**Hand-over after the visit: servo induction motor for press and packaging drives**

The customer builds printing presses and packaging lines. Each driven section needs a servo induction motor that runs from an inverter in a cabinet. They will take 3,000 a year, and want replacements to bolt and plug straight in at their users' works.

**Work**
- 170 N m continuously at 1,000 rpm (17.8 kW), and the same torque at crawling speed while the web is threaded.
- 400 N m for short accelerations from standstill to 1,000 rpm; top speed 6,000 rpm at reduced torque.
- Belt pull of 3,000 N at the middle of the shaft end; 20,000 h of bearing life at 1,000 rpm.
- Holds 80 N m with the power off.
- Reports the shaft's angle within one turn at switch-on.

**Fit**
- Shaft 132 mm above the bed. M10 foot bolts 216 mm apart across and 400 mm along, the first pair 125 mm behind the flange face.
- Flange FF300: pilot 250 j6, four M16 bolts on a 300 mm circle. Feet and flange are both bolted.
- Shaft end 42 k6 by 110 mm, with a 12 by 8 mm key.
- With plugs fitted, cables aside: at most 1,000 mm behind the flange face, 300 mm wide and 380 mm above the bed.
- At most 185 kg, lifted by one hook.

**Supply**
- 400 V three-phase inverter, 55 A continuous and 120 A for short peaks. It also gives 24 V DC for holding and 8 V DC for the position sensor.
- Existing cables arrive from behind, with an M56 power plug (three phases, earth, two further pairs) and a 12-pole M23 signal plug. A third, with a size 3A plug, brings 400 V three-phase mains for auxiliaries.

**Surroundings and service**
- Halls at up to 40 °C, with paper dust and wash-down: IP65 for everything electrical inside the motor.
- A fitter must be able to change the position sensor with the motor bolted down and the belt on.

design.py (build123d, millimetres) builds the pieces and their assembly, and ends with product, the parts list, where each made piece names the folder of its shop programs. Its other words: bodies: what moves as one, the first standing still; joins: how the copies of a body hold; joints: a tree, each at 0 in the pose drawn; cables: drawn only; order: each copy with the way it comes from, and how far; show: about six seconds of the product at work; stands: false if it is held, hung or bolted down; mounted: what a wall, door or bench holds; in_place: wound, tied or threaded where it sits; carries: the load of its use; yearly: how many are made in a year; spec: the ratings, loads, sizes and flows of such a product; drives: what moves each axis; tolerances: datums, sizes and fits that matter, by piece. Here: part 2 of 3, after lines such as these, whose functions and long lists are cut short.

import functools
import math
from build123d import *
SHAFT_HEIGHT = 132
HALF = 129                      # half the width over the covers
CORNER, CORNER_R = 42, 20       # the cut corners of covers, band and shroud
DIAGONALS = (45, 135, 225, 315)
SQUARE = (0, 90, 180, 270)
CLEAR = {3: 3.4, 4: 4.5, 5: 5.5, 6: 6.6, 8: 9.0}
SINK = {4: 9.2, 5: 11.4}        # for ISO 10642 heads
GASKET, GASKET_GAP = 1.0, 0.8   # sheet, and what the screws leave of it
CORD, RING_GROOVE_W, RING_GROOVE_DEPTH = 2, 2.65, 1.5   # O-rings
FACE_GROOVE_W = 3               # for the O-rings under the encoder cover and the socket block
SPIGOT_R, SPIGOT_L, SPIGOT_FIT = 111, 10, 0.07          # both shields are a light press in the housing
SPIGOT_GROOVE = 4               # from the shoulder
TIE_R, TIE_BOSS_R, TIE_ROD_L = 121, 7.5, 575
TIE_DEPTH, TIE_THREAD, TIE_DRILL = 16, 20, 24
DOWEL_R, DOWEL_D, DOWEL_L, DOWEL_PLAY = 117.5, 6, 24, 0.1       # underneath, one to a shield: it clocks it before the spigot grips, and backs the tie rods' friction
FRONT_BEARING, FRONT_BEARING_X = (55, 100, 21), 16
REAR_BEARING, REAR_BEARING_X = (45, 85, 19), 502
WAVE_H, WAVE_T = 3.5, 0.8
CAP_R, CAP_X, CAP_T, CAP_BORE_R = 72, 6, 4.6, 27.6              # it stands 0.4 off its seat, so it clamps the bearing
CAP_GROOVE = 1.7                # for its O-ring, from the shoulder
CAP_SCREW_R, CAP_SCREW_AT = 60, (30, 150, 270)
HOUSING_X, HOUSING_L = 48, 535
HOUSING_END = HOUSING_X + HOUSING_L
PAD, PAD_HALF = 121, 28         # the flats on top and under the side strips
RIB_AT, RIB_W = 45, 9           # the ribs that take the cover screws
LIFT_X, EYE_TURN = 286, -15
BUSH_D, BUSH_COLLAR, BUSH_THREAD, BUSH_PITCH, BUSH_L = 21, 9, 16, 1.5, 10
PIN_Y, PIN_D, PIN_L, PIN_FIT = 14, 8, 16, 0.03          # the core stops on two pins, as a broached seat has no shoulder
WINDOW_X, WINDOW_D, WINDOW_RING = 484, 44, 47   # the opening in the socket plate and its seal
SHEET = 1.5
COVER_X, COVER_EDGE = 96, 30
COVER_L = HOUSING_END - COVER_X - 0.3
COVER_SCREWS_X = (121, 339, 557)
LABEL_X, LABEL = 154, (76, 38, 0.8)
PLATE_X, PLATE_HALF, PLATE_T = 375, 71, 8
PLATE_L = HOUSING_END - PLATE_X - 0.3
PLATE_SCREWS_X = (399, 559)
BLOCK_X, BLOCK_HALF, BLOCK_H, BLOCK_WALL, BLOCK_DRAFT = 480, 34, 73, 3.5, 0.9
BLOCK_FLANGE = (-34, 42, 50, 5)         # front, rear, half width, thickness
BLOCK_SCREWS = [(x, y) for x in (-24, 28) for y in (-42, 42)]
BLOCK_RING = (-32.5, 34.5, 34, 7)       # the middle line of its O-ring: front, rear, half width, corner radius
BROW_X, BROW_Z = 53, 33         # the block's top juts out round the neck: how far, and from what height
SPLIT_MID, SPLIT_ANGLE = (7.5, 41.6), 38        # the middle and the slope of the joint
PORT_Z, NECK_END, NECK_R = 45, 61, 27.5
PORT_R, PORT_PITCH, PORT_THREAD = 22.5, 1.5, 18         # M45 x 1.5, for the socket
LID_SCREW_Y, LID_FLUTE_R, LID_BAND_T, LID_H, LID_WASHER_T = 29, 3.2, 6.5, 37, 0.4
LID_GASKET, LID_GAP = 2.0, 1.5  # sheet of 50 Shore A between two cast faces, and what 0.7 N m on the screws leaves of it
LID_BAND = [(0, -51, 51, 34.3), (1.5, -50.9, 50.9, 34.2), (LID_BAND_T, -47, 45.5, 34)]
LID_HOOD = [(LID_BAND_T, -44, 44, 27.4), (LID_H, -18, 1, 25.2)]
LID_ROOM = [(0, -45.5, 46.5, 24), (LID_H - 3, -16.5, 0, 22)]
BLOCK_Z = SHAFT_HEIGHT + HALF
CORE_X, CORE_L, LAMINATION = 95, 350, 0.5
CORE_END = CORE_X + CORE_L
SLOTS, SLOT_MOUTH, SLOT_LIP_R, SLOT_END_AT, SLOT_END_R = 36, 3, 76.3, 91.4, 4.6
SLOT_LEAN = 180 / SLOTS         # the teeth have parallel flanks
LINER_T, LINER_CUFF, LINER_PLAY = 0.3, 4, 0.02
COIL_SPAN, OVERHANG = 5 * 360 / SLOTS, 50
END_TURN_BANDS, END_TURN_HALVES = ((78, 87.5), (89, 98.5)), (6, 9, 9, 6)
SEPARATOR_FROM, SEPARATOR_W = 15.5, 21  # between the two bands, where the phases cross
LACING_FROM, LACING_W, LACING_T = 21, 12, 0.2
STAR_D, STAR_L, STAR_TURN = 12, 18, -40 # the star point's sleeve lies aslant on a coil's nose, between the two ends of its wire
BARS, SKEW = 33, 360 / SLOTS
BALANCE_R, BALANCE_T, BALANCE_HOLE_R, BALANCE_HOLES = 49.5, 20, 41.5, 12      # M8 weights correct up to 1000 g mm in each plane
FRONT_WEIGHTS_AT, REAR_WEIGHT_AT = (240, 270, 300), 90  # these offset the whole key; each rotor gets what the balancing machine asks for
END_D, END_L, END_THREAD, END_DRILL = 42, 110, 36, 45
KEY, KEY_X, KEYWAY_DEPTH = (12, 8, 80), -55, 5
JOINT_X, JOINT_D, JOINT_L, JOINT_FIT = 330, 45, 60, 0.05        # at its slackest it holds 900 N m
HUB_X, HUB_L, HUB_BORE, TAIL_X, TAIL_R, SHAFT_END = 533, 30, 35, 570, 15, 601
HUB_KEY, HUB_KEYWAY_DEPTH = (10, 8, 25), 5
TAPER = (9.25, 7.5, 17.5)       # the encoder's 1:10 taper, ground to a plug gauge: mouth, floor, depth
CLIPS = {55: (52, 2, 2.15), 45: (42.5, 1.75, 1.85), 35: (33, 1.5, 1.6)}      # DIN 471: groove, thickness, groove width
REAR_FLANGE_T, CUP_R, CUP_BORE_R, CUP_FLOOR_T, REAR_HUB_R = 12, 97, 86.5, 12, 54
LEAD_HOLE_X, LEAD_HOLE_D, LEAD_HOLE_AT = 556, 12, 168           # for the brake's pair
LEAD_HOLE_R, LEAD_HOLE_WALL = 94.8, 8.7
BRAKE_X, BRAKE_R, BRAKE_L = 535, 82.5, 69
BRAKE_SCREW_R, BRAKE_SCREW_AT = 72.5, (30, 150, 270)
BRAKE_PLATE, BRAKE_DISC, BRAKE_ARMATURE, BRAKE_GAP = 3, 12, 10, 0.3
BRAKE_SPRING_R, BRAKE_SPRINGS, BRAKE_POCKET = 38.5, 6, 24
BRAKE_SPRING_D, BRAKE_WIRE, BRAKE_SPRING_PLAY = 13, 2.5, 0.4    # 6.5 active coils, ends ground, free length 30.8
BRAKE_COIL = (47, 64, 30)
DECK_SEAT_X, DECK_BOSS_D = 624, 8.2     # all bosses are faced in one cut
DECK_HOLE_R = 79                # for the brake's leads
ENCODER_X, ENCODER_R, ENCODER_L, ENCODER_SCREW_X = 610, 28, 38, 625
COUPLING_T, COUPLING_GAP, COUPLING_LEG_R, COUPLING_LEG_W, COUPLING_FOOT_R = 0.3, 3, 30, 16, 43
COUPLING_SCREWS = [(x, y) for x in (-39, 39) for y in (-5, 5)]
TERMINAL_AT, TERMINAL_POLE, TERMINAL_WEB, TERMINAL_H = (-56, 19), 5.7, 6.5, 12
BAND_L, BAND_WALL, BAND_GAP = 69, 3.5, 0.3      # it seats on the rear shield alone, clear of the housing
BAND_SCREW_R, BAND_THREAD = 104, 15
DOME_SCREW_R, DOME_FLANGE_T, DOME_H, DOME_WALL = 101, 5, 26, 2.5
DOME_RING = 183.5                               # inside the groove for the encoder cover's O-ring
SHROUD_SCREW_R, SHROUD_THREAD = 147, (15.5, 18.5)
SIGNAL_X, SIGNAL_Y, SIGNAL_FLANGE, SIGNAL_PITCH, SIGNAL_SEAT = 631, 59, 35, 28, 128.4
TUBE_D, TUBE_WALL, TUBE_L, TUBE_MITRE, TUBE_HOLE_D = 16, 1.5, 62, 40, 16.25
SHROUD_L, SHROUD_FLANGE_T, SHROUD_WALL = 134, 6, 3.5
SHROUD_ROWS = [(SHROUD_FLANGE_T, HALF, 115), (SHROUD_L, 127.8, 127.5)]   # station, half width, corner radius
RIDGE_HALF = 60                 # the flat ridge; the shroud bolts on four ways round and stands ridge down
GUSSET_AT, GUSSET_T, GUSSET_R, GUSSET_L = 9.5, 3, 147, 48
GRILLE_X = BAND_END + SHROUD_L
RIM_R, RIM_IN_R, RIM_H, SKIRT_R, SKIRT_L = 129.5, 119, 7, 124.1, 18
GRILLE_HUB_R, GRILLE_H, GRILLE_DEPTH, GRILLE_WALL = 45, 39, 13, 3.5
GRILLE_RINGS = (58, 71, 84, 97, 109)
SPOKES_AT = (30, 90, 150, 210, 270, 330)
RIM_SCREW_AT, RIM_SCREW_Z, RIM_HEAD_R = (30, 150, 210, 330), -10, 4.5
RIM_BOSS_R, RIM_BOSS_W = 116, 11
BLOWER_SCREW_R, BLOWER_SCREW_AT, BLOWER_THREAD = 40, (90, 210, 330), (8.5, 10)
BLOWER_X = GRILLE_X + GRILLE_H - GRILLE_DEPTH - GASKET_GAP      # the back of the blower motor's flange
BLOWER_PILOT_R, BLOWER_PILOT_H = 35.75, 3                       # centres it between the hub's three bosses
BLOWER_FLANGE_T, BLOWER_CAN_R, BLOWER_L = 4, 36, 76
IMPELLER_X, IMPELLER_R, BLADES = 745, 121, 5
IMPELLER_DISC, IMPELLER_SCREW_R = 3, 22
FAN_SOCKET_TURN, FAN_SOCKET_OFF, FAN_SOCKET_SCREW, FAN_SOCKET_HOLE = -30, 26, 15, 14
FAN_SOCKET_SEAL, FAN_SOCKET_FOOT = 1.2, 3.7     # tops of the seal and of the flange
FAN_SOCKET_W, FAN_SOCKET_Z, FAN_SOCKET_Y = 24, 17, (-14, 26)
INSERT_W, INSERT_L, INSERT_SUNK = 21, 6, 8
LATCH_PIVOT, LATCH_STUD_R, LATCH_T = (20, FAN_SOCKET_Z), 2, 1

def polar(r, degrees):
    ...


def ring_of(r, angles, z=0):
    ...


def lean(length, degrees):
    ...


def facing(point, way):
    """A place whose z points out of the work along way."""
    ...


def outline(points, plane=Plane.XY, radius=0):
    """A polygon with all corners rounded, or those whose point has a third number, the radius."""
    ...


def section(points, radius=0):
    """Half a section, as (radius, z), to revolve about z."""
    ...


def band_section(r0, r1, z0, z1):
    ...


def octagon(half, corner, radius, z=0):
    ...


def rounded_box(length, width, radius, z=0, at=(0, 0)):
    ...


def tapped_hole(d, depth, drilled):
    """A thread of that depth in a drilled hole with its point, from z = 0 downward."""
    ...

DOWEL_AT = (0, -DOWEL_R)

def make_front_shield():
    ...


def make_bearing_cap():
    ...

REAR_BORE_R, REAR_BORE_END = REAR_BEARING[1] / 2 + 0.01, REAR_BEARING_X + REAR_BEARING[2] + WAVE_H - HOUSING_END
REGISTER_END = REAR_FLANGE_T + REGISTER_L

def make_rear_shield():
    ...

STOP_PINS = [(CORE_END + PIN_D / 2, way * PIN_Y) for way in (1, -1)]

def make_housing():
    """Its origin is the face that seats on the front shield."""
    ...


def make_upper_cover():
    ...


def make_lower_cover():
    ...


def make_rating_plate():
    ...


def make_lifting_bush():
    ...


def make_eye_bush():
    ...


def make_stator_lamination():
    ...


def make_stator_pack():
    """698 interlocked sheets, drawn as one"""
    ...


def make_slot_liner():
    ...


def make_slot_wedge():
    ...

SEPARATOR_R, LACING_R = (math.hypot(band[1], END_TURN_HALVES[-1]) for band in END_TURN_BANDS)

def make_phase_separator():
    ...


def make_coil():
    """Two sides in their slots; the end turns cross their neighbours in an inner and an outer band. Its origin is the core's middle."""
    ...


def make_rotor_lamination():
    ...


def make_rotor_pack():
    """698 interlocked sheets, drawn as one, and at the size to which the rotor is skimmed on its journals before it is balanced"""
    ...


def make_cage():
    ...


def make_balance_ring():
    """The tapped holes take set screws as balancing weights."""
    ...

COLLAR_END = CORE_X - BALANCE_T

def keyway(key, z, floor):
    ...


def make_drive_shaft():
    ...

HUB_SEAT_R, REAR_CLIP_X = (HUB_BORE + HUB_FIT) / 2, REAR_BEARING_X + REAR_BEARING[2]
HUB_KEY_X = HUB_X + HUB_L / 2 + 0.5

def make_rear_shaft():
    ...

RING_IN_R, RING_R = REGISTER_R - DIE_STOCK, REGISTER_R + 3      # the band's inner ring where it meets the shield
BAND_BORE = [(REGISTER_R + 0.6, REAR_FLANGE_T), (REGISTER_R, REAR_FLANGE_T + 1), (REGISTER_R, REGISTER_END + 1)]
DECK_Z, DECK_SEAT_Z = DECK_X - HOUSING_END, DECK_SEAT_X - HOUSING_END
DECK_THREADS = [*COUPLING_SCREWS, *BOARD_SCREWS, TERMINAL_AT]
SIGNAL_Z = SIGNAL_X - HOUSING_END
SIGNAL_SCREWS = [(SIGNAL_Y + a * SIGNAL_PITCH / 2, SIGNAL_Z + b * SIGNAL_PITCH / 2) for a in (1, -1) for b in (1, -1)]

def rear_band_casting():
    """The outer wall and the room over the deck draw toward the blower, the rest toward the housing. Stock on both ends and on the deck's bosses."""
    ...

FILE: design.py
def make_rear_band():
    far = 2 * HALF
    with BuildPart() as band:
        add(rear_band_casting())
        revolve(band_section(0, far, BAND_L, BAND_L + 5), Axis.Z, mode=Mode.SUBTRACT)
        revolve(section([(0, -5), (far, -5), (far, BAND_GAP), (PAD + 2, BAND_GAP), (PAD + 2, REAR_FLANGE_T), *BAND_BORE, (0, REGISTER_END + 1)]), Axis.Z, mode=Mode.SUBTRACT)
        revolve(band_section(0, RING_IN_R - 5, DECK_SEAT_Z, BAND_L), Axis.Z, mode=Mode.SUBTRACT)
        revolve(band_section(DOME_RING / 2, DOME_RING / 2 + FACE_GROOVE_W, BAND_L - RING_GROOVE_DEPTH, BAND_L), Axis.Z, mode=Mode.SUBTRACT)
        with Locations(*DECK_THREADS):
            Hole(1.5)
        with Locations(polar(DECK_HOLE_R, LEAD_HOLE_AT)):
            Hole(LEAD_HOLE_D / 2)
        with Locations(*ring_of(BAND_SCREW_R, SQUARE)):
            Hole(CLEAR[6] / 2)
        with Locations(*ring_of(DOME_SCREW_R, DIAGONALS, BAND_L)):
            Hole(2.5, 15)
        with Locations(*ring_of(SHROUD_SCREW_R, DIAGONALS, BAND_L)):
            add(tapped_hole(6, *SHROUD_THREAD), mode=Mode.SUBTRACT)
        with BuildSketch(Plane(origin=(SIGNAL_Y, SIGNAL_SEAT, SIGNAL_Z), x_dir=(1, 0, 0), z_dir=(0, 1, 0))):
            RectangleRounded(SIGNAL_FLANGE + 2, SIGNAL_FLANGE + 2, 4)
        extrude(amount=2, mode=Mode.SUBTRACT)
        with Locations(facing((SIGNAL_Y, SIGNAL_SEAT, SIGNAL_Z), (0, 1, 0))):
            Hole(TUBE_HOLE_D / 2, TUBE_L + 7)
        with Locations(*[facing((x, SIGNAL_SEAT, z), (0, 1, 0)) for x, z in SIGNAL_SCREWS]):
            Hole(1.5, 9)
    return band.part


def make_cable_tube():
    """Takes the encoder's lead across the air path; the mitre follows the band's inner ring."""
    with BuildPart() as tube:
        revolve(band_section(TUBE_D / 2 - TUBE_WALL, TUBE_D / 2, -TUBE_L - TUBE_D, 0), Axis.Z)
        split(bisect_by=Plane(origin=(0, 0, -TUBE_L), z_dir=(lean(1, TUBE_MITRE), 0, 1)))
    return tube.part


def dome_flange(inside):
    with BuildSketch() as flange:
        Circle(RING_R + 2)
        with PolarLocations(DOME_SCREW_R - 4, 4, DIAGONALS[0]):
            SlotCenterToCenter(8, 12)
        Circle(inside, mode=Mode.SUBTRACT)
    return flange.sketch


@functools.cache
def encoder_cover_casting():
    r, w = RING_IN_R - 1, DOME_WALL
    with BuildPart() as casting:
        extrude(dome_flange(r + 1.5), DOME_FLANGE_T, taper=2)
        revolve(section([(r, 0), (r + w + 2.5, 0), (r + w + 2.5, DOME_FLANGE_T), (r + w + 1.3, DOME_FLANGE_T), (r + w + 0.2, DOME_FLANGE_T + 1), (r + w - 0.5, DOME_H - 6, 9 + w), (25, DOME_H), (0, DOME_H),
                         (0, DOME_H - w), (25, DOME_H - w), (r - 0.7, DOME_H - 6 - w, 9)]), Axis.Z)
    return casting.part


def make_encoder_cover():
    with BuildPart() as cover:
        add(encoder_cover_casting())
        with Locations(*ring_of(DOME_SCREW_R, DIAGONALS)):
            Hole(CLEAR[5] / 2)
    return cover.part


# ---------------------------------------------------------------- blower

def shroud_row(z, inset=0.0):
    """Half width and corner radius of the shroud at that station."""
    (z0, half0, r0), (z1, half1, r1) = SHROUD_ROWS
    part = (z - z0) / (z1 - z0)
    return half0 + (half1 - half0) * part - inset, r0 + (r1 - r0) * part - inset


def shroud_section(z, inset=0.0):
    half, radius = shroud_row(z, inset)
    return rounded_box(2 * half, 2 * half, radius, z)


def ridge_section(z, inset=0.0):
    half = RIDGE_HALF - inset - lean(z, 0.6)
    return rounded_box(2 * half, 40, 1.5, z, (0, 20 - shroud_row(z, inset)[0] - 0.2))


def gusset_section(z, tip, thick):
    return outline([(HALF - 1, -thick / 2), (tip, -thick / 2), (tip, thick / 2), (HALF - 1, thick / 2)], Plane.XY.offset(z))


def rim_screw_seat(angle):
    """Where a rim screw's head bears on the tapering shroud, in the shroud's coordinates."""
    z = SHROUD_L + RIM_SCREW_Z
    half, radius = shroud_row(z - RIM_HEAD_R)
    c, s = polar(1, angle)
    return radius + (half - radius) * (abs(c) + abs(s)), z


@functools.cache
def shroud_skin():
    with BuildPart() as skin:
        extrude(octagon(HALF + 0.6, CORNER, CORNER_R), SHROUD_FLANGE_T, taper=2)
        loft([shroud_section(SHROUD_FLANGE_T), shroud_section(SHROUD_L)])
        loft([ridge_section(SHROUD_FLANGE_T), ridge_section(SHROUD_L)])
        with BuildPart(mode=Mode.PRIVATE) as gusset:
            loft([gusset_section(SHROUD_FLANGE_T, GUSSET_R, GUSSET_T), gusset_section(SHROUD_FLANGE_T + GUSSET_L, HALF + 1, GUSSET_T - 1.2)])
        with Locations(*[Rot(0, 0, a + way * GUSSET_AT) for a in DIAGONALS for way in (1, -1)]):
            add(gusset.part)
    return skin.part


@functools.cache
def shroud_room():
    """Round over the length of the grille's skirt."""
    half = shroud_row(SHROUD_L - SKIRT_L, SHROUD_WALL)[0]
    with BuildPart() as room:
        loft([shroud_section(0, SHROUD_WALL), rounded_box(2 * half, 2 * half, half - 0.3, SHROUD_L - SKIRT_L), shroud_section(SHROUD_L, SHROUD_WALL)], ruled=True)
        loft([ridge_section(0, SHROUD_WALL), ridge_section(SHROUD_L - SHROUD_WALL, SHROUD_WALL)])
    return room.part


def make_shroud():
    with BuildPart() as shroud:
        add(shroud_skin())
        add(shroud_room(), mode=Mode.SUBTRACT)
        with Locations(*ring_of(SHROUD_SCREW_R, DIAGONALS)):
            Hole(CLEAR[6] / 2)
        with Locations(*[facing((*polar(rim_screw_seat(a)[0] + 1, a), rim_screw_seat(a)[1]), (*polar(1, a), 0)) for a in RIM_SCREW_AT]):
            Hole(CLEAR[5] / 2, 8)
    return shroud.part


GRILLE_PARTING = [(0, GRILLE_H - GRILLE_DEPTH), (GRILLE_HUB_R + 2, GRILLE_H - GRILLE_DEPTH), (RIM_BOSS_R - 1, 0)]


def grille_top(r):
    return GRILLE_H - (r - GRILLE_HUB_R) * (GRILLE_H - GRILLE_DEPTH) / (RIM_IN_R - GRILLE_HUB_R - 2)


def spoke_section(r, top, half):
    return outline([(-half - 0.7, top - GRILLE_DEPTH - 2), (half + 0.7, top - GRILLE_DEPTH - 2), (half, top - 0.6 * half), (0.4 * half, top), (-0.4 * half, top), (-half, top - 0.6 * half)], Plane.YZ.offset(r))


@functools.cache
def grille_casting():
    """Rings, spokes and hub stand on a cone, which is the parting."""
    seat, hub_in = GRILLE_H - GRILLE_DEPTH, GRILLE_HUB_R - GRILLE_WALL
    with BuildPart() as casting:
        revolve(section([(0, seat - 2), (GRILLE_HUB_R + 0.8, seat - 2), (GRILLE_HUB_R, GRILLE_H - 1), (GRILLE_HUB_R - 1, GRILLE_H), (0, GRILLE_H)]), Axis.Z)
        for r in GRILLE_RINGS:
            top = grille_top(r)
            revolve(section([(r - 1.6, top - GRILLE_DEPTH - 2), (r + 1.6, top - GRILLE_DEPTH - 2), (r + 1, top - 0.5), (r + 0.5, top), (r - 0.5, top), (r - 1, top - 0.5)]), Axis.Z)
        for angle in SPOKES_AT:
            half = 3 if angle == 90 else 1.4
            with BuildPart(mode=Mode.PRIVATE) as spoke:
                loft([spoke_section(GRILLE_HUB_R - 2, GRILLE_H - 1.5, half), spoke_section(RIM_IN_R + 1.5, RIM_H - 0.5, half)])
            add(spoke.part, rotation=(0, 0, angle))
        revolve(section([*GRILLE_PARTING, (RIM_R + 5, 0), (RIM_R + 5, -30), (0, -30)]), Axis.Z, mode=Mode.SUBTRACT)
        revolve(section([(RIM_IN_R, 0), (RIM_IN_R + 0.6, -SKIRT_L), (SKIRT_R - 1.2, -SKIRT_L), (SKIRT_R - 0.2, 2 - SKIRT_L), (SKIRT_R, 0), (RIM_R, 0),
                         (RIM_R - 0.2, RIM_H - 2.5), (RIM_R - 1.5, RIM_H - 1.2), (RIM_IN_R + 1, RIM_H), (RIM_IN_R + 0.3, RIM_H - 0.7)]), Axis.Z)
        with BuildSketch():
            for angle in RIM_SCREW_AT:
                with PolarLocations(RIM_BOSS_R + 3, 1, angle):
                    RectangleRounded(6, RIM_BOSS_W, 2)
        extrude(amount=1 - SKIRT_L, taper=2)
        revolve(section([(0, seat), (hub_in + 0.5, seat), (hub_in, GRILLE_H - 5), (hub_in - 1, GRILLE_H - 4), (0, GRILLE_H - 4)]), Axis.Z, mode=Mode.SUBTRACT)
        with BuildSketch(Plane.XY.offset(GRILLE_H - 4)):
            with Locations(*ring_of(BLOWER_SCREW_R, BLOWER_SCREW_AT)):
                Circle(4.5)
        extrude(amount=4 - GRILLE_DEPTH, taper=3)
    return casting.part


FAN_SOCKET_AT = polar(FAN_SOCKET_OFF, FAN_SOCKET_TURN - 90)
FAN_SOCKET_SCREWS = [(FAN_SOCKET_AT[0] + x, FAN_SOCKET_AT[1] + y, z) for x, y, z in ring_of(FAN_SOCKET_SCREW, (FAN_SOCKET_TURN, FAN_SOCKET_TURN + 180), GRILLE_H)]


def make_grille():
    with BuildPart() as grille:
        add(grille_casting())
        with Locations(*[facing((*polar(SKIRT_R + 1, a), RIM_SCREW_Z), (*polar(1, a), 0)) for a in RIM_SCREW_AT]):
            Hole(2.5, 11)
        with Locations(*[facing(p, (0, 0, -1)) for p in ring_of(BLOWER_SCREW_R, BLOWER_SCREW_AT, GRILLE_H - GRILLE_DEPTH)]):
            add(tapped_hole(4, *BLOWER_THREAD), mode=Mode.SUBTRACT)
        with Locations((*FAN_SOCKET_AT, GRILLE_H)):
            Hole(FAN_SOCKET_HOLE / 2, 6)
        with Locations(*FAN_SOCKET_SCREWS):
            Hole(1.5, 6)
    return grille.part


def make_blower_gasket():
    """Seals the room in the hub where the blower is wired."""
    with BuildPart() as gasket:
        with BuildSketch():
            Circle(GRILLE_HUB_R + 0.5)
            Circle(BLOWER_PILOT_R + 0.25, mode=Mode.SUBTRACT)
            with Locations(*ring_of(BLOWER_SCREW_R, BLOWER_SCREW_AT)):
                Circle(CLEAR[4] / 2, mode=Mode.SUBTRACT)
        extrude(amount=GASKET)
    return gasket.part


# ---------------------------------------------------------------- power socket

def on_plate(x, y=0):
    """A station as the socket plate has it; the plate's origin lies under the block's middle."""
    return x - BLOCK_X, y


def block_ring_outline(grow=0.0):
    """The middle line of the block's O-ring, or what lies that far outside it."""
    front, rear, half, corner = BLOCK_RING
    return rounded_box(rear - front + 2 * grow, 2 * (half + grow), corner + grow, at=((front + rear) / 2, 0))


def make_socket_plate():
    with BuildPart() as plate:
        extrude(rounded_box(PLATE_L, 2 * PLATE_HALF, 2, at=on_plate(PLATE_X + PLATE_L / 2)), PLATE_T)
        with BuildSketch(Plane.XY.offset(PLATE_T)):
            add(block_ring_outline(FACE_GROOVE_W / 2))
            add(block_ring_outline(-FACE_GROOVE_W / 2), mode=Mode.SUBTRACT)
        extrude(amount=-RING_GROOVE_DEPTH, mode=Mode.SUBTRACT)
        with Locations(on_plate(WINDOW_X)):
            Hole(WINDOW_D / 2)
        with Locations(*[(*on_plate(x, y), PLATE_T) for x in PLATE_SCREWS_X for y in (RIB_AT, -RIB_AT)]):
            CounterSinkHole(CLEAR[4] / 2, SINK[4] / 2, counter_sink_angle=90)
        with Locations(*BLOCK_SCREWS):
            Hole(2)
    return plate.part


def block_flange():
    front, rear, half, _ = BLOCK_FLANGE
    return rounded_box(rear - front + 0.6, 2 * half, 3, at=((front + rear - 0.6) / 2, 0))


BLOCK_ROOM = 2 * (BLOCK_HALF - BLOCK_WALL)
SLOPE = polar(1, SPLIT_ANGLE)
SPLIT = Plane(origin=(SPLIT_MID[0], 0, SPLIT_MID[1]), x_dir=(SLOPE[0], 0, SLOPE[1]), z_dir=(-SLOPE[1], 0, SLOPE[0]))
PORT = Plane(origin=(0, 0, PORT_Z), x_dir=(0, 1, 0), z_dir=(1, 0, 0))
LID_SCREWS = [(0, LID_SCREW_Y), (0, -LID_SCREW_Y)]
BROW_ROOM_X, BROW_ROOM_HALF = 44, 29.5


def under_brow(inset=0.0):
    """Seen from the side, all that lies behind the block's back and under its brow, which slopes as the joint does."""
    x, z, far = BLOCK_HALF - lean(BROW_Z, BLOCK_DRAFT), BROW_Z + inset / SLOPE[0], 2 * NECK_END
    return outline([(BLOCK_HALF - 3 * inset, 0), (x - 3 * inset, z - lean(3 * inset, SPLIT_ANGLE)), (BROW_X, z + lean(BROW_X - x, SPLIT_ANGLE)), (far, z + lean(BROW_X - x, SPLIT_ANGLE)), (far, 0)], Plane.XZ)


@functools.cache
def block_room():
    """What the die's core leaves hollow from below, with a pad in each side wall for the cap's screws."""
    side, back = 2 * lean(BLOCK_H, BLOCK_DRAFT), lean(BLOCK_H, 2.5)
    with BuildPart() as room:
        loft([rounded_box(BLOCK_ROOM, BLOCK_ROOM, 3), rounded_box(BLOCK_ROOM - side - back, BLOCK_ROOM - side, 3, BLOCK_H, (-back / 2, 0))])
        with BuildSketch(Plane.XY.offset(BLOCK_H)):
            with Locations(*[(SPLIT_MID[0] + 3, y) for _, y in LID_SCREWS]):
                RectangleRounded(21, 10, 3)
        extrude(amount=SPLIT_MID[1] - 15 - BLOCK_H, taper=1, mode=Mode.SUBTRACT)
    return room.part


@functools.cache
def brow_room():
    """What the die leaves hollow in the brow, from above."""
    start = BLOCK_ROOM / 2 - 8
    with BuildPart() as room:
        extrude(rounded_box(BROW_ROOM_X - start, 2 * BROW_ROOM_HALF, 3, BLOCK_H, ((BROW_ROOM_X + start) / 2, 0)), BROW_Z - 8 - BLOCK_H, taper=1.5)
        extrude(under_brow(BLOCK_WALL), BLOCK_HALF, both=True, mode=Mode.SUBTRACT)
    return room.part


def port_pin():
    with BuildPart() as pin:
        with BuildSketch(PORT.offset(NECK_END)):
            Circle(PORT_R - 1.2)
        extrude(amount=BLOCK_ROOM / 2 - 4 - NECK_END, taper=1.8)
    return pin.part


@functools.cache
def block_skin():
    root = BLOCK_HALF - 2
    with BuildPart() as skin:
        extrude(rounded_box(BROW_X + BLOCK_HALF, 2 * BLOCK_HALF, 2, at=((BROW_X - BLOCK_HALF) / 2, 0)), BLOCK_H, taper=BLOCK_DRAFT)
        extrude(under_brow(), BLOCK_FLANGE[2], both=True, mode=Mode.SUBTRACT)
        with BuildSketch(PORT.offset(root)):
            Circle(NECK_R)
        extrude(amount=NECK_END - root, taper=1.5)
        split(bisect_by=SPLIT, keep=Keep.BOTTOM)
        extrude(block_flange(), BLOCK_FLANGE[3], taper=2)
        fall = [(BLOCK_HALF, BLOCK_FLANGE[3]), (BLOCK_FLANGE[1], BLOCK_FLANGE[3]), (BLOCK_FLANGE[1], BLOCK_FLANGE[3] - 0.4)]     # draft for the slide
        extrude(outline(fall, Plane.XZ), BLOCK_FLANGE[2], both=True, mode=Mode.SUBTRACT)
    return skin.part


LID_THREAD = (10, 12.5)         # tapped and drilled depth
PORT_DEPTH = NECK_END - BLOCK_ROOM / 2 + 4


def make_socket_block():
    with BuildPart() as block:
        add(block_skin())
        add(block_room(), mode=Mode.SUBTRACT)
        add(brow_room(), mode=Mode.SUBTRACT)
        with Locations(Location(PORT.offset(NECK_END))):
            CounterSinkHole(PORT_R, PORT_R + 0.3, PORT_DEPTH, counter_sink_angle=90)
        with Locations(*[(x, y, BLOCK_FLANGE[3]) for x, y in BLOCK_SCREWS]):
            CounterSinkHole(CLEAR[4] / 2, SINK[4] / 2, BLOCK_FLANGE[3], counter_sink_angle=90)
        with Locations(*[Location(SPLIT) * Pos(point) for point in LID_SCREWS]):
            add(tapped_hole(3, *LID_THREAD), mode=Mode.SUBTRACT)
    return block.part


def lid_sections(rows, radius):
    return [rounded_box(rear - front, 2 * half, radius, z, ((front + rear) / 2, 0)) for z, front, rear, half in rows]


@functools.cache
def socket_cap_casting():
    """A flat-sided hood on a raised band; a shallow flute in each side lets the key down to the screw."""
    with BuildPart() as casting:
        loft(lid_sections(LID_BAND, 1.2), ruled=True)
        loft(lid_sections(LID_HOOD, 0.8))
        loft(lid_sections(LID_ROOM, 2), mode=Mode.SUBTRACT)
        with BuildSketch(Plane.XY.offset(LID_BAND_T)):
            with Locations(*LID_SCREWS):
                Circle(LID_FLUTE_R)
        extrude(amount=LID_H, taper=-1, mode=Mode.SUBTRACT)
    return casting.part


def make_socket_cap():
    with BuildPart() as cap:
        add(socket_cap_casting())
        with Locations(*LID_SCREWS):
            Hole(CLEAR[3] / 2)
    return cap.part


def make_cap_gasket():
    with BuildPart() as gasket:
        with BuildSketch():
            RectangleRounded(2 * LID_BAND[0][2], 2 * BLOCK_HALF, 1.5)
            RectangleRounded(2 * LID_ROOM[0][2], 2 * LID_SCREW_Y, 3, mode=Mode.SUBTRACT)
            with Locations(*LID_SCREWS):
                RectangleRounded(12, 2 * (BLOCK_HALF - LID_SCREW_Y), 3)
                Circle(CLEAR[3] / 2, mode=Mode.SUBTRACT)
        extrude(amount=LID_GASKET)
    return gasket.part


# ---------------------------------------------------------------- bought parts

def make_screw(head, d, length):
    """head: "cap" (ISO 4762), "pan" (ISO 7045), "button" (ISO 7380) or "flat" (ISO 10642)."""
    r, tip = d / 2, min(0.6, 0.12 * d)
    if head == "cap":
        rim, top = {3: 2.75, 4: 3.5, 5: 4.25, 6: 5, 8: 6.5}[d], d
        crown = [(r, 0), (rim, 0), (rim, 0.9 * d), (rim - 0.1 * d, d)]
    elif head == "flat":
        rim, top = 1.12 * d, 0
        crown = [(r, r - rim), (rim, 0)]
    else:
        rim, top = {("pan", 3): (2.8, 2.4), ("button", 3): (2.85, 1.65), ("button", 4): (3.8, 2.2), ("button", 5): (4.75, 2.75)}[head, d]
        crown = [(r, 0), (rim, 0), (rim, (0.45 if head == "pan" else 0.15) * top), (0.85 * rim, (0.75 if head == "pan" else 0.5) * top), (0.5 * rim, top)]
    with BuildPart() as screw:
        revolve(section([(0, -length), (r - tip, -length), (r, tip - length), *crown, (0, top)]), Axis.Z)
        with BuildSketch(Plane.XY.offset(top)):
            if head == "pan":
                Rectangle(0.9 * d, 0.2 * d)
                Rectangle(0.2 * d, 0.9 * d)
            else:
                RegularPolygon((0.4 if head == "cap" else 0.3) * d, 6, major_radius=False)
        extrude(amount=-0.5 * d, mode=Mode.SUBTRACT)
    return screw.part


def make_sleeve(bore, outside, length):
    with BuildPart() as sleeve:
        revolve(band_section(bore / 2, outside / 2, 0, length), Axis.Z)
    return sleeve.part


def make_rod(d, start, end, tip=0.6):
    with BuildPart() as rod:
        revolve(band_section(0, d / 2, start, end), Axis.Z)
        chamfer(rod.edges().filter_by(GeomType.CIRCLE), tip)
    return rod.part

def make_set_screw(d, length):
    with BuildPart() as screw:
        revolve(section([(0, -length), (d / 2 - 0.6, -length), (d / 2, 0.6 - length), (d / 2, 0), (0, 0)]), Axis.Z)
        with BuildSketch():
            RegularPolygon(d / 4, 6, major_radius=False)
        extrude(amount=-0.4 * d, mode=Mode.SUBTRACT)
    return screw.part


def make_grommet(hole, wall):
    """Its flange lies on z = 0, its bead behind the wall."""
    r = hole / 2
    with BuildPart() as grommet:
        revolve(section([(r - 1.4, 1.5), (r + 1.5, 1.5), (r + 1.5, 0), (r, 0), (r, -wall), (r + 0.7, -wall), (r - 0.3, -wall - 1.2), (r - 1.4, -wall - 1.2), (r - 2, -wall), (r - 2, 0.5)]), Axis.Z)
    return grommet.part


def make_nut():
    with BuildPart() as nut:
        with BuildSketch():
            RegularPolygon(6.5, 6, major_radius=False)
        extrude(amount=6.8)
        revolve(section([(4, 0), (6.5, 0), (7.6, 0.8), (7.6, 6), (6.5, 6.8), (4, 6.8)]), Axis.Z, mode=Mode.INTERSECT)
    return nut.part


def make_o_ring(bore):
    with BuildPart() as ring:
        Torus((bore + CORD) / 2, CORD / 2)
    return ring.part


def make_block_o_ring():
    """As it lies in the socket plate's groove."""
    path = block_ring_outline().wire()
    with BuildPart() as ring:
        with BuildSketch(Plane(origin=path @ 0, z_dir=path % 0)):
            Circle(CORD / 2)
        sweep(path=path)
    return ring.part


def make_key(key):
    with BuildPart() as piece:
        extrude(keyway(key, 0, 0), key[1])
    return piece.part


def make_circlip(d):
    groove, thick, _ = CLIPS[d]
    r, beam = groove / 2, 0.1 * d
    with BuildPart() as clip:
        with BuildSketch():
            with Locations((0, -0.25 * beam)):
                Circle(r + 0.8 * beam)
            with Locations((4, r + 3), (-4, r + 3)):
                Circle(3.4)
                Circle(1.2, mode=Mode.SUBTRACT)
            Circle(r, mode=Mode.SUBTRACT)
            Rectangle(2, d, align=(Align.CENTER, Align.MIN), mode=Mode.SUBTRACT)
        extrude(amount=thick)
    return clip.part


def make_bearing_inner(bearing):
    """The inner ring with its balls."""
    bore, outside, width = bearing
    path, ball = (bore + outside) / 4, 0.15 * (outside - bore)
    with BuildPart() as ring:
        revolve(section([(bore / 2, 0), (path - 0.65 * ball, 0), (path - 0.65 * ball, width), (bore / 2, width)], 0.8), Axis.Z)
        with Locations((0, 0, width / 2)):
            with PolarLocations(path, 10):
                Sphere(ball)
    return ring.part


def make_bearing_outer(bearing):
    """The outer ring with its track and both shields."""
    bore, outside, width = bearing
    path, ball = (bore + outside) / 4, 0.15 * (outside - bore)
    lip, land = path - 0.65 * ball + 0.06, path + 0.65 * ball
    with BuildPart() as ring:
        revolve(section([(land, 0), (outside / 2, 0), (outside / 2, width), (land, width)], 0.8), Axis.Z)
        for z in (1, width - 1.6):
            revolve(band_section(lip, land, z, z + 0.6), Axis.Z)
        with Locations((0, 0, width / 2)):
            Torus(path, ball + 0.05, mode=Mode.SUBTRACT)
    return ring.part


def make_wave_spring():
    """Four waves, drawn 0.1 into the faces that it presses on."""
    def cut(angle):
        z = WAVE_H / 2 + (WAVE_H - WAVE_T + 0.2) / 2 * math.cos(math.radians(4 * angle))
        return outline([(REAR_BORE_R - 5.5, z - WAVE_T / 2), (REAR_BORE_R - 0.4, z - WAVE_T / 2), (REAR_BORE_R - 0.4, z + WAVE_T / 2), (REAR_BORE_R - 5.5, z + WAVE_T / 2)], Plane.XZ.rotated((0, 0, angle)))

    with BuildPart() as spring:
        loft([cut(22.5 + 11.25 * k) for k in range(32)], ruled=True)
    return spring.part


def make_eye_bolt():
    """DIN 580 M10."""
    with BuildPart() as eye:
        revolve(section([(0, -17), (4.4, -17), (5, -16.4), (5, 0), (12.5, 0), (12.5, 2.5), (8, 9), (0, 9)]), Axis.Z)
        with Locations((0, 0, 22.5)):
            Torus(17.5, 5, rotation=(90, 0, 0))
    return eye.part


def spline(grow):
    """The brake hub's twenty teeth."""
    return outline([polar(r + grow, 18 * k + a) for k in range(20) for r, a in ((26, -6), (28.5, -3), (28.5, 3), (26, 6))])


def make_brake_hub():
    with BuildPart() as hub:
        extrude(spline(0), HUB_L)
        Hole(HUB_BORE / 2)
        Box(HUB_KEY[0], HUB_BORE / 2 + 3.3, HUB_L, align=(Align.CENTER, Align.MIN, Align.MIN), mode=Mode.SUBTRACT)
    return hub.part


def make_brake_disc():
    with BuildPart() as disc:
        revolve(section([(0, 0.5), (34, 0.5), (36, 3), (46, 3), (46, 0), (64, 0), (64, BRAKE_DISC), (46, BRAKE_DISC), (46, BRAKE_DISC - 3), (36, BRAKE_DISC - 3),
                         (34, BRAKE_DISC - 0.5), (0, BRAKE_DISC - 0.5)]), Axis.Z)
        extrude(spline(0.05), BRAKE_DISC, mode=Mode.SUBTRACT)
    return disc.part


def make_brake_plate(thick, hole):
    with BuildPart() as plate:
        revolve(band_section(32, BRAKE_R, 0, thick), Axis.Z)
        with Locations(*ring_of(BRAKE_SCREW_R, BRAKE_SCREW_AT)):
            Hole(hole / 2)
    return plate.part


MAGNET_Z = BRAKE_PLATE + BRAKE_DISC + BRAKE_ARMATURE + BRAKE_GAP


def make_brake_magnet():
    """With the three sleeves that set the gap and guide the armature."""
    with BuildPart() as magnet:
        revolve(band_section(30, BRAKE_R, MAGNET_Z, BRAKE_L), Axis.Z)
        revolve(band_section(*BRAKE_COIL[:2], MAGNET_Z, MAGNET_Z + BRAKE_COIL[2] + 1), Axis.Z, mode=Mode.SUBTRACT)
        with Locations(*ring_of(BRAKE_SCREW_R, BRAKE_SCREW_AT, BRAKE_PLATE)):
            Cylinder(6.5, MAGNET_Z - BRAKE_PLATE, align=(Align.CENTER, Align.CENTER, Align.MIN))
            Hole(CLEAR[8] / 2)
        with Locations((0, 0, MAGNET_Z)):
            with PolarLocations(BRAKE_SPRING_R, BRAKE_SPRINGS):
                Cylinder((BRAKE_SPRING_D + BRAKE_SPRING_PLAY) / 2, BRAKE_POCKET, align=(Align.CENTER, Align.CENTER, Align.MIN), mode=Mode.SUBTRACT)
    return magnet.part


COUPLING_H = DECK_SEAT_X - ENCODER_X


def make_encoder_body():
    with BuildPart() as body:
        revolve(section([(6.05, 0), (ENCODER_R, 0), (ENCODER_R, ENCODER_L - 2), (ENCODER_R - 2, ENCODER_L), (6.05, ENCODER_L), (6.05, 17), (22, 17), (22, 12), (6.05, 12)]), Axis.Z)
        with Locations((0, 0, COUPLING_H)):
            with PolarLocations(COUPLING_LEG_R, 2, 90):
                Box(6, COUPLING_LEG_W, 5, align=(Align.MAX, Align.CENTER, Align.MAX))
    return body.part


def make_encoder_coupling():
    """A spring ring with four folded legs, two riveted to the body and two with feet. Stiff about the axis, it gives along it and both ways across it."""
    t, z = COUPLING_T, -COUPLING_GAP - COUPLING_T
    with BuildPart() as coupling:
        with BuildSketch(Plane.XY.offset(z)):
            Circle(ENCODER_R)
            with PolarLocations(0, 2, angular_range=180):
                Rectangle(2 * (COUPLING_LEG_R + t), COUPLING_LEG_W)
            Circle(ENCODER_R - 7, mode=Mode.SUBTRACT)
        extrude(amount=t)
        with BuildSketch(Plane.XY.offset(z)):
            with PolarLocations(COUPLING_LEG_R + t / 2, 4):
                Rectangle(t, COUPLING_LEG_W)
        extrude(amount=COUPLING_H - z)
        with BuildSketch(Plane.XY.offset(COUPLING_H)):
            with PolarLocations((COUPLING_LEG_R + COUPLING_FOOT_R) / 2, 2):
                Rectangle(COUPLING_FOOT_R - COUPLING_LEG_R, COUPLING_LEG_W)
            with Locations(*COUPLING_SCREWS):
                Circle(1.9, mode=Mode.SUBTRACT)
        extrude(amount=t)
    return coupling.part


def make_encoder_shaft():
    """The 1:10 taper, the hollow shaft and the graduated disc; its origin is the taper's gauge line."""
    disc, end = ENCODER_X - SHAFT_END + 13.5, ENCODER_SCREW_X - SHAFT_END
    with BuildPart() as shaft:
        revolve(section([(2.7, -15), (TAPER[0] / 2 - 0.75, -15), (TAPER[0] / 2 + 0.15, 3), (6, 3), (6, disc), (20, disc), (20, disc + 1), (6, disc + 1), (6, end), (2.7, end)]), Axis.Z)
    return shaft.part


def make_blower_stator():
    """Its origin is the back of its flange."""
    r = BLOWER_PILOT_R
    with BuildPart() as stator:
        revolve(section([(4.05, -8), (0, -8), (0, 0), (r - 3, 0), (r - 3, BLOWER_PILOT_H), (r - 0.5, BLOWER_PILOT_H), (r, BLOWER_PILOT_H - 0.5), (r, 0),
                         (GRILLE_HUB_R + 0.5, 0), (GRILLE_HUB_R + 0.5, -BLOWER_FLANGE_T), (12, -BLOWER_FLANGE_T), (12, -10), (26, -10), (26, -20),
                         (29.7, -20), (29.7, -58), (26, -58), (26, -68), (4.05, -68)]), Axis.Z)
        with Locations(*ring_of(BLOWER_SCREW_R, BLOWER_SCREW_AT)):
            Hole(CLEAR[4] / 2)
    return stator.part


def make_blower_rotor():
    with BuildPart() as rotor:
        revolve(section([(0, -BLOWER_L), (BLOWER_CAN_R - 3, -BLOWER_L), (BLOWER_CAN_R, 3 - BLOWER_L), (BLOWER_CAN_R, -10), (30, -10), (30, 4 - BLOWER_L), (8, 4 - BLOWER_L),
                         (8, -68.05), (4, -68.05), (4, -9), (0, -9)]), Axis.Z)
        with Locations(*[facing(p, (0, 0, -1)) for p in ring_of(IMPELLER_SCREW_R, BLOWER_SCREW_AT, -BLOWER_L)]):
            Hole(2, 5)
    return rotor.part


def blade_section(r, chord, pitch):
    """A cambered section of a blade, square to its radius. Turning anticlockwise, seen from the grille, it drives the air to the flange."""
    with BuildSketch(Plane.YZ.offset(r)) as blade:
        with BuildLine():
            ThreePointArc((-chord / 2, 0), (0, 0.06 * chord + 1.5), (chord / 2, 0))
            ThreePointArc((-chord / 2, -1), (0, 0.06 * chord - 1.5), (chord / 2, -1))
            Line((-chord / 2, 0), (-chord / 2, -1))
            Line((chord / 2, 0), (chord / 2, -1))
        make_face()
    return blade.sketch.rotate(Axis.X, pitch)


def make_impeller():
    with BuildPart() as blade:
        loft([blade_section(30, 40, 44), blade_section(78, 66, 31), blade_section(IMPELLER_R + 2, 88, 22)])
        revolve(band_section(BLOWER_CAN_R + 1, IMPELLER_R, -30, 30), Axis.Z, mode=Mode.INTERSECT)
    seat = BLOWER_X - BLOWER_L - IMPELLER_X
    with BuildPart() as impeller:
        revolve(band_section(BLOWER_CAN_R + 0.15, BLOWER_CAN_R + 4, -19, 28), Axis.Z)
        revolve(band_section(10, BLOWER_CAN_R + 1, seat - IMPELLER_DISC, seat), Axis.Z)
        with Locations(*ring_of(IMPELLER_SCREW_R, BLOWER_SCREW_AT)):
            Hole(CLEAR[4] / 2)
        with PolarLocations(0, BLADES):
            add(blade.part)
    return impeller.part


def across_socket(y):
    """A section of the blower socket at that station, facing its mouth."""
    return Plane(origin=(0, y, FAN_SOCKET_Z), x_dir=(1, 0, 0), z_dir=(0, 1, 0))


def socket_foot(z, grow=0.0):
    """The blower socket's flange, a lozenge with an ear for each screw."""
    x, y, tip = FAN_SOCKET_W / 2 + grow, grow - FAN_SOCKET_Y[0], FAN_SOCKET_SCREW + 6 + grow
    half = [(x, -y, 3), (tip, 0, 8), (x, y, 3)]
    with BuildSketch(Plane.XY.offset(z)) as foot:
        add(outline([*half, *[(-a, -b, r) for a, b, r in half]]))
        with GridLocations(2 * FAN_SOCKET_SCREW, 0, 2, 1):
            Circle(CLEAR[3] / 2, mode=Mode.SUBTRACT)
    return foot.sketch


def make_blower_socket():
    """The angled bulkhead housing, with a collar at its mouth, two studs for the latch and the insert's screw on top."""
    (back, mouth), half = FAN_SOCKET_Y, FAN_SOCKET_W / 2
    with BuildPart() as socket:
        with BuildSketch(across_socket(back)):
            RectangleRounded(FAN_SOCKET_W, FAN_SOCKET_W, 3)
        extrude(amount=mouth - back)
        chamfer(socket.faces().sort_by(Axis.Y)[0].edges(), 1.2)
        extrude(rounded_box(FAN_SOCKET_W - 0.4, -2 * back - 0.4, 3, FAN_SOCKET_FOOT), FAN_SOCKET_Z / 2)
        extrude(socket_foot(FAN_SOCKET_SEAL), FAN_SOCKET_FOOT - FAN_SOCKET_SEAL)
        with BuildSketch(across_socket(mouth)):
            RectangleRounded(FAN_SOCKET_W + 1, FAN_SOCKET_W + 1, 3.5)
        extrude(amount=-1.2)
        with BuildSketch(across_socket(mouth)):
            RectangleRounded(INSERT_W, INSERT_W, 2)
        extrude(amount=-INSERT_SUNK, mode=Mode.SUBTRACT)
        with Locations(*[facing((way * half, *LATCH_PIVOT), (way, 0, 0)) for way in (1, -1)]):
            Cylinder(LATCH_STUD_R, LATCH_T + 0.4, align=(Align.CENTER, Align.CENTER, Align.MIN))
            with Locations((0, 0, LATCH_T + 0.4)):
                Cone(3, 2.2, 1, align=(Align.CENTER, Align.CENTER, Align.MIN))
        with Locations((0, LATCH_PIVOT[0], FAN_SOCKET_Z + half)):
            Cone(3, 2.4, 1.8, align=(Align.CENTER, Align.CENTER, Align.MIN))
            with Locations((0, 0, 1.8)):
                Box(0.8, 7, 1.8, mode=Mode.SUBTRACT)
    return socket.part


def make_blower_socket_insert():
    """Three poles and earth, in a shroud that stands out of the housing."""
    mouth = FAN_SOCKET_Y[1]
    with BuildPart() as insert:
        with BuildSketch(across_socket(mouth - INSERT_SUNK)):
            RectangleRounded(INSERT_W, INSERT_W, 2)
        extrude(amount=INSERT_SUNK + INSERT_L)
        with BuildSketch(across_socket(mouth)):
            RectangleRounded(INSERT_W + 2.5, INSERT_W + 2.5, 3)
        extrude(amount=INSERT_L / 2)
        with BuildSketch(across_socket(mouth + INSERT_L)):
            RectangleRounded(INSERT_W - 3.5, INSERT_W - 3.5, 1)
            with GridLocations(8, 8, 2, 2):
                Circle(1.25, mode=Mode.SUBTRACT)
            with Locations((0, INSERT_W / 2 - 2)):
                Rectangle(3, 2.5, mode=Mode.SUBTRACT)
        extrude(amount=-INSERT_L - 4, mode=Mode.SUBTRACT)
        with BuildSketch(across_socket(mouth + INSERT_L)):
            Rectangle(12, 12)
        extrude(amount=-2, mode=Mode.SUBTRACT)
    return insert.part


def make_blower_socket_seal():
    with BuildPart() as seal:
        extrude(socket_foot(0, 0.5), FAN_SOCKET_SEAL)
        Hole(FAN_SOCKET_HOLE / 2)
    return seal.part


# The stirrup, from its pivot, along the socket and out from the hub: a cheek with its hook, the spring slot in its arm, and the bridge with the thumb tab
LATCH_CHEEK = [(4.6, -4.2, 3.8), (4.2, 3, 5), (-2, 9, 4), (-2.5, 13.5, 1.6), (5.5, 14.5, 0.8), (7, 18.5, 2), (1, 22, 8), (-15, 21), (-16.5, 13, 2), (-10.5, 11, 4), (-7, 2.5, 12), (-3.6, -4.6, 3.8)]
LATCH_SLOT = [(-2.6, 3.8), (-5.2, 7), (-6.6, 11)]
LATCH_TAB = [(-14, 20.5), (-17.5, 20.5), (-19, 27), (-28, 28), (-32, 30)]


def make_blower_latch():
    y, z = LATCH_PIVOT
    inside = FAN_SOCKET_W / 2 + 0.2

    def side(x):
        return Plane(origin=(x, y, z), x_dir=(0, 1, 0), z_dir=(1, 0, 0))

    with BuildSketch() as cheek:
        add(outline(LATCH_CHEEK))
        Circle(LATCH_STUD_R + 0.05, mode=Mode.SUBTRACT)
        SlotArc(ThreePointArc(*LATCH_SLOT, mode=Mode.PRIVATE), 1.8, mode=Mode.SUBTRACT)
    with BuildPart() as latch:
        for x in (inside, -inside - LATCH_T):
            with BuildSketch(side(x)):
                add(cheek.sketch)
            extrude(amount=LATCH_T)
        with BuildSketch(side(0)):
            with Locations(LATCH_TAB[0]):
                with Locations((-1, 0)):
                    Rectangle(14, LATCH_T, align=(Align.MIN, Align.CENTER))
        extrude(amount=inside, both=True)
        with BuildSketch(side(0)):
            with BuildLine():
                FilletPolyline(*LATCH_TAB, radius=2.5)
            trace(line_width=LATCH_T)
        extrude(amount=10, both=True)
        fillet(latch.edges().filter_by(lambda edge: edge.length < 1.1 * LATCH_T).sort_by(Axis.Y)[:2], 3)
    return latch.part


POWER_PINS = [(*polar(11, a), 3) for a in DIAGONALS] + [(*polar(14, a), 1) for a in SQUARE]     # x, y, radius: U, V, W, PE, brake and sensor pairs


def make_power_socket():
    """Its origin is the mouth of the block's neck."""
    with BuildPart() as socket:
        revolve(section([(0, -20), (PORT_R - 2, -20), (PORT_R, -PORT_THREAD), (PORT_R, 0), (28, 0), (28, 24), (23, 24), (23, 4), (0, 4)]), Axis.Z)
        for x, y, r in POWER_PINS:
            with Locations((x, y, -27)):
                Cylinder(r + 0.5, 7, align=(Align.CENTER, Align.CENTER, Align.MIN))
                Cylinder(r, 47, align=(Align.CENTER, Align.CENTER, Align.MIN))
    return socket.part


PLUG_L = 145


def make_power_plug():
    """Coupling nut, barrel and gland; the same origin as the socket."""
    with BuildPart() as plug:
        revolve(section([(0, 4.2), (22.9, 4.2), (22.9, 24), (28, 24), (28, 3), (30.5, 3), (31.5, 4), (31.5, 9), (31, 9.5), (31, 27), (31.5, 27.5), (31.5, 30), (28, 32), (28, 41),
                         (30, 42), (30, 46), (29.3, 46.5), (29.3, 57), (30, 57.5), (30, 62), (28, 64), (28, 118), (22, 118), (22, 139), (19, 143.5), (15, PLUG_L), (0, PLUG_L)]), Axis.Z)
        for z, flats, length in ((118, 52, 5), (126, 46, 7)):
            with BuildSketch(Plane.XY.offset(z)):
                RegularPolygon(flats / 2, 6, major_radius=False)
                Circle(0.545 * flats, mode=Mode.INTERSECT)
            extrude(amount=length)
        for x, y, r in POWER_PINS:
            with Locations((x, y, 4)):
                Cylinder(r + 0.02, 18, align=(Align.CENTER, Align.CENTER, Align.MIN), mode=Mode.SUBTRACT)
    return plug.part


def make_encoder_socket():
    with BuildPart() as socket:
        extrude(rounded_box(SIGNAL_FLANGE, SIGNAL_FLANGE, 4), 2.5)
        revolve(section([(0, -7), (6, -7), (6, 0), (11.5, 0), (11.5, 17), (9.5, 17), (9.5, 6), (0, 6)]), Axis.Z)
        with GridLocations(SIGNAL_PITCH, SIGNAL_PITCH, 2, 2):
            Hole(CLEAR[3] / 2)
    return socket.part


SIGNAL_PLUG_L = 53


def make_encoder_plug():
    with BuildPart() as plug:
        revolve(section([(0, 6.2), (9.4, 6.2), (9.4, 17), (11.5, 17), (11.5, 3.5), (14.5, 3.5), (14.5, 19), (13, 19), (13, 20), (14, 20), (14, 31), (13.3, 33),
                         (12.8, SIGNAL_PLUG_L - 2), (11, SIGNAL_PLUG_L), (0, SIGNAL_PLUG_L)]), Axis.Z)
        with Locations((0, 0, 11)):
            with PolarLocations(16, 8):
                Cylinder(2.6, 11, mode=Mode.SUBTRACT)
    return plug.part


LUG_BARREL = (10.5, 12)         # from the screw, height


def make_terminal_lug():
    with BuildPart() as lug:
        with BuildSketch():
            Circle(5.5)
            Rectangle(5, LUG_BARREL[0], align=(Align.CENTER, Align.MIN))
            Circle(3.25, mode=Mode.SUBTRACT)
        extrude(amount=1)
        with Locations((0, LUG_BARREL[0])):
            Cylinder(3, LUG_BARREL[1], align=(Align.CENTER, Align.CENTER, Align.MIN))
    return lug.part


def make_brake_terminal():
    """Two poles, joined by a web that takes the screw."""
    with BuildPart() as terminal:
        extrude(rounded_box(12, 2 * TERMINAL_POLE + 4.6, 1), TERMINAL_H)
        with Locations((0, 0, TERMINAL_WEB)):
            Box(14, 2 * TERMINAL_POLE - 4.6, TERMINAL_H, align=(Align.CENTER, Align.CENTER, Align.MIN), mode=Mode.SUBTRACT)
        Hole(CLEAR[3] / 2)
    return terminal.part


# ---------------------------------------------------------------- assembly

def on_axis(x, turn=0, height=SHAFT_HEIGHT):
    return Location(Plane(origin=(x, 0, height), x_dir=(0, 1, 0), z_dir=(1, 0, 0))) * Rot(0, 0, turn)


def spot(x, r, angle):
    """A point at that station, radius and angle."""
    y, z = polar(r, angle)
    return [x, y, SHAFT_HEIGHT + z]


def radial(angle):
    return [0, *polar(1, angle)]


FRONT, REAR, UP, DOWN, NEAR, FAR = [-1, 0, 0], [1, 0, 0], [0, 0, 1], [0, 0, -1], [0, -1, 0], [0, 1, 0]
TOP = SHAFT_HEIGHT + HALF
SLOT_ANGLES = [SLOT_LEAN + k * 360 / SLOTS for k in range(SLOTS)]
COIL_ANGLES = [90 + k * 720 / SLOTS for k in range(SLOTS // 2)]
NOSE_X, NOSE_R = CORE_END + OVERHANG, sum(END_TURN_BANDS[0] + END_TURN_BANDS[1]) / 4
BLOCK = Pos(BLOCK_X, 0, BLOCK_Z)
LID = BLOCK * Location(SPLIT)
SOCKET_X, SOCKET_Z = BLOCK_X + NECK_END, BLOCK_Z + PORT_Z
SIGNAL = Pos(SIGNAL_X, SIGNAL_Y, SHAFT_HEIGHT + SIGNAL_SEAT)
FAN_SOCKET = on_axis(GRILLE_X + GRILLE_H, FAN_SOCKET_TURN) * Pos(0, -FAN_SOCKET_OFF)
SIDES = (NEAR, FAR)
SENSOR_AT, STAR_AT = COIL_ANGLES[2], COIL_ANGLES[-2]
STAR_WAY = radial(STAR_AT + STAR_TURN + 180)
STAR_MOUTH = Vector(spot(NOSE_X + STAR_D / 2, NOSE_R, STAR_AT)) - Vector(STAR_WAY) * STAR_L / 2
FLAT_OUT = 0.1                  # countersunk heads lie this far under the face

if __name__ == "__main__":
    liner, wedge, coil, bush, ring = make_slot_liner(), make_slot_wedge(), make_coil(), make_lifting_bush(), make_balance_ring()
    stator_end, rotor_end, lower_cover, spigot_ring = make_stator_lamination(), make_rotor_lamination(), make_lower_cover(), make_o_ring(2 * (SPIGOT_R - RING_GROOVE_DEPTH))
    tie_rod, tie_washer, tie_nut = make_rod(8, -TIE_ROD_L, 0), make_sleeve(8.4, 16, 1.6), make_nut()
    brake_spring, dowel, weight = make_sleeve(BRAKE_SPRING_D - 2 * BRAKE_WIRE, BRAKE_SPRING_D, BRAKE_POCKET + BRAKE_GAP), make_rod(DOWEL_D, 0, DOWEL_L), make_set_screw(8, BALANCE_T)
    separator, lacing = make_phase_separator(), make_sleeve(2 * LACING_R, 2 * (LACING_R + LACING_T), LACING_W)
    screw = functools.cache(make_screw)
    groove_mid = SPIGOT_GROOVE + RING_GROOVE_W / 2
    label_r = (2 * HALF - CORNER) / math.sqrt(2)
    assembly = Compound(children=[
        on_axis(HOUSING_X) * make_housing(),  # Housing-1
        on_axis(0) * make_front_shield(),  # Front shield-1
        *[on_axis(x - DOWEL_L / 2) * Pos(*DOWEL_AT) * dowel for x in (HOUSING_X, HOUSING_END)],  # Shield dowel
        on_axis(CAP_X) * make_bearing_cap(),  # Bearing cap-1
        on_axis(CAP_X + CAP_T + CAP_GROOVE + RING_GROOVE_W / 2) * make_o_ring(FRONT_BEARING[1] - 2 * RING_GROOVE_DEPTH),  # Cap O-ring-1
        *[facing(spot(CAP_X + FLAT_OUT, CAP_SCREW_R, a), FRONT) * screw("flat", 5, 16) for a in CAP_SCREW_AT],  # Bearing cap screw
        on_axis(HOUSING_END) * make_rear_shield(),  # Rear shield-1
        facing(spot(LEAD_HOLE_X, LEAD_HOLE_R, LEAD_HOLE_AT), radial(LEAD_HOLE_AT)) * make_grommet(LEAD_HOLE_D, LEAD_HOLE_WALL),  # Shield grommet-1
        *[on_axis(x) * spigot_ring for x in (HOUSING_X + groove_mid, HOUSING_END - groove_mid)],  # Shield O-ring
        *[facing(spot(HOUSING_X - TIE_DEPTH + TIE_ROD_L, TIE_R, a), REAR) * tie_rod for a in DIAGONALS],  # Tie rod
        *[facing(spot(HOUSING_END + REAR_FLANGE_T, TIE_R, a), REAR) * tie_washer for a in DIAGONALS],  # Tie rod washer
        *[facing(spot(HOUSING_END + REAR_FLANGE_T + 1.6, TIE_R, a), REAR) * tie_nut for a in DIAGONALS],  # Tie rod nut
        on_axis(CORE_X + LAMINATION) * make_stator_pack(),  # Stator pack-1
        *[on_axis(x) * stator_end for x in (CORE_X, CORE_END - LAMINATION)],  # Stator lamination
        *[on_axis(CORE_X - LINER_CUFF, a) * liner for a in SLOT_ANGLES],  # Slot liner
        *[on_axis(CORE_X - LINER_CUFF, a) * wedge for a in SLOT_ANGLES],  # Slot wedge
        *[on_axis(CORE_X + CORE_L / 2, a) * coil for a in COIL_ANGLES],  # Stator coil
        *[on_axis(x) * separator for x in (CORE_X - SEPARATOR_FROM - SEPARATOR_W, CORE_END + SEPARATOR_FROM)],  # Phase separator
        *[on_axis(x) * lacing for x in (CORE_X - LACING_FROM - LACING_W, CORE_END + LACING_FROM)],  # Lacing tape
        facing(spot(NOSE_X + 2, NOSE_R - 7, SENSOR_AT), radial(SENSOR_AT)) * make_rod(4, 0, 14),  # Temperature sensor-1
        facing(STAR_MOUTH, STAR_WAY) * make_rod(STAR_D, 0, STAR_L),  # Star point sleeve-1
        *[Pos(x, y, SHAFT_HEIGHT + PAD - PIN_L) * make_rod(PIN_D, 0, PIN_L, 0.8) for x, y in STOP_PINS],  # Core pin
        *[facing(spot(LIFT_X, PAD, a), radial(a)) * bush for a in SQUARE[::2]],  # Lifting bush
        Pos(LIFT_X, 0, SHAFT_HEIGHT + PAD) * make_eye_bush(),  # Eye bush-1
        *[facing(spot(LIFT_X, PAD + BUSH_COLLAR - 0.5, a), radial(a)) * make_set_screw(10, 10) for a in SQUARE[::2]],  # Bush plug
        Pos(LIFT_X, 0, SHAFT_HEIGHT + PAD + BUSH_COLLAR) * Rot(0, 0, EYE_TURN) * make_eye_bolt(),  # Eye bolt-1
        on_axis(COVER_X) * make_upper_cover(),  # Upper cover-1
        *[Pos(COVER_X + COVER_L / 2, y, SHAFT_HEIGHT - COVER_EDGE) * Rot(90, 0, 0) * lower_cover for y in (SHEET - HALF, HALF)],  # Lower cover
        *[facing((x, side[1] * HALF, SHAFT_HEIGHT + z), side) * screw("button", 4, 10) for side in SIDES for z in (RIB_AT, -RIB_AT) for x in COVER_SCREWS_X],  # Cover screw
        Pos(*spot(LABEL_X, label_r, 135)) * Rot(45, 0, 0) * make_rating_plate(),  # Rating plate-1
        on_axis(0) * make_drive_shaft(),  # Drive shaft-1
        on_axis(JOINT_X) * make_rear_shaft(),  # Rear shaft-1
        on_axis(KEY_X) * Pos(0, END_D / 2 - KEYWAY_DEPTH) * make_key(KEY),  # Shaft key-1
        on_axis(CORE_X) * make_rotor_pack(),  # Rotor pack-1
        *[on_axis(x, turn) * rotor_end for x, turn in ((CORE_X, 0), (CORE_END - LAMINATION, SKEW))],  # Rotor lamination
        on_axis(CORE_X) * make_cage(),  # Rotor cage-1
        *[on_axis(x) * ring for x in (COLLAR_END, CORE_END)],  # Balance ring
        *[facing(spot(x, BALANCE_HOLE_R, a), way) * weight for x, angles, way in ((COLLAR_END, FRONT_WEIGHTS_AT, FRONT), (CORE_END + BALANCE_T, [REAR_WEIGHT_AT], REAR)) for a in angles],  # Balance weight
        on_axis(FRONT_BEARING_X) * make_bearing_inner(FRONT_BEARING),  # Front bearing inner ring-1
        on_axis(FRONT_BEARING_X) * make_bearing_outer(FRONT_BEARING),  # Front bearing outer ring-1
        on_axis(FRONT_BEARING_X - CLIPS[55][1]) * make_circlip(55),  # Front circlip-1
        on_axis(REAR_BEARING_X) * make_bearing_inner(REAR_BEARING),  # Rear bearing inner ring-1
        on_axis(REAR_BEARING_X) * make_bearing_outer(REAR_BEARING),  # Rear bearing outer ring-1
        on_axis(REAR_CLIP_X) * make_circlip(45),  # Rear circlip-1
        on_axis(REAR_CLIP_X) * make_wave_spring(),  # Wave spring-1
        on_axis(HUB_KEY_X) * Pos(0, HUB_BORE / 2 - HUB_KEYWAY_DEPTH) * make_key(HUB_KEY),  # Brake key-1
        on_axis(HUB_X) * make_brake_hub(),  # Brake hub-1
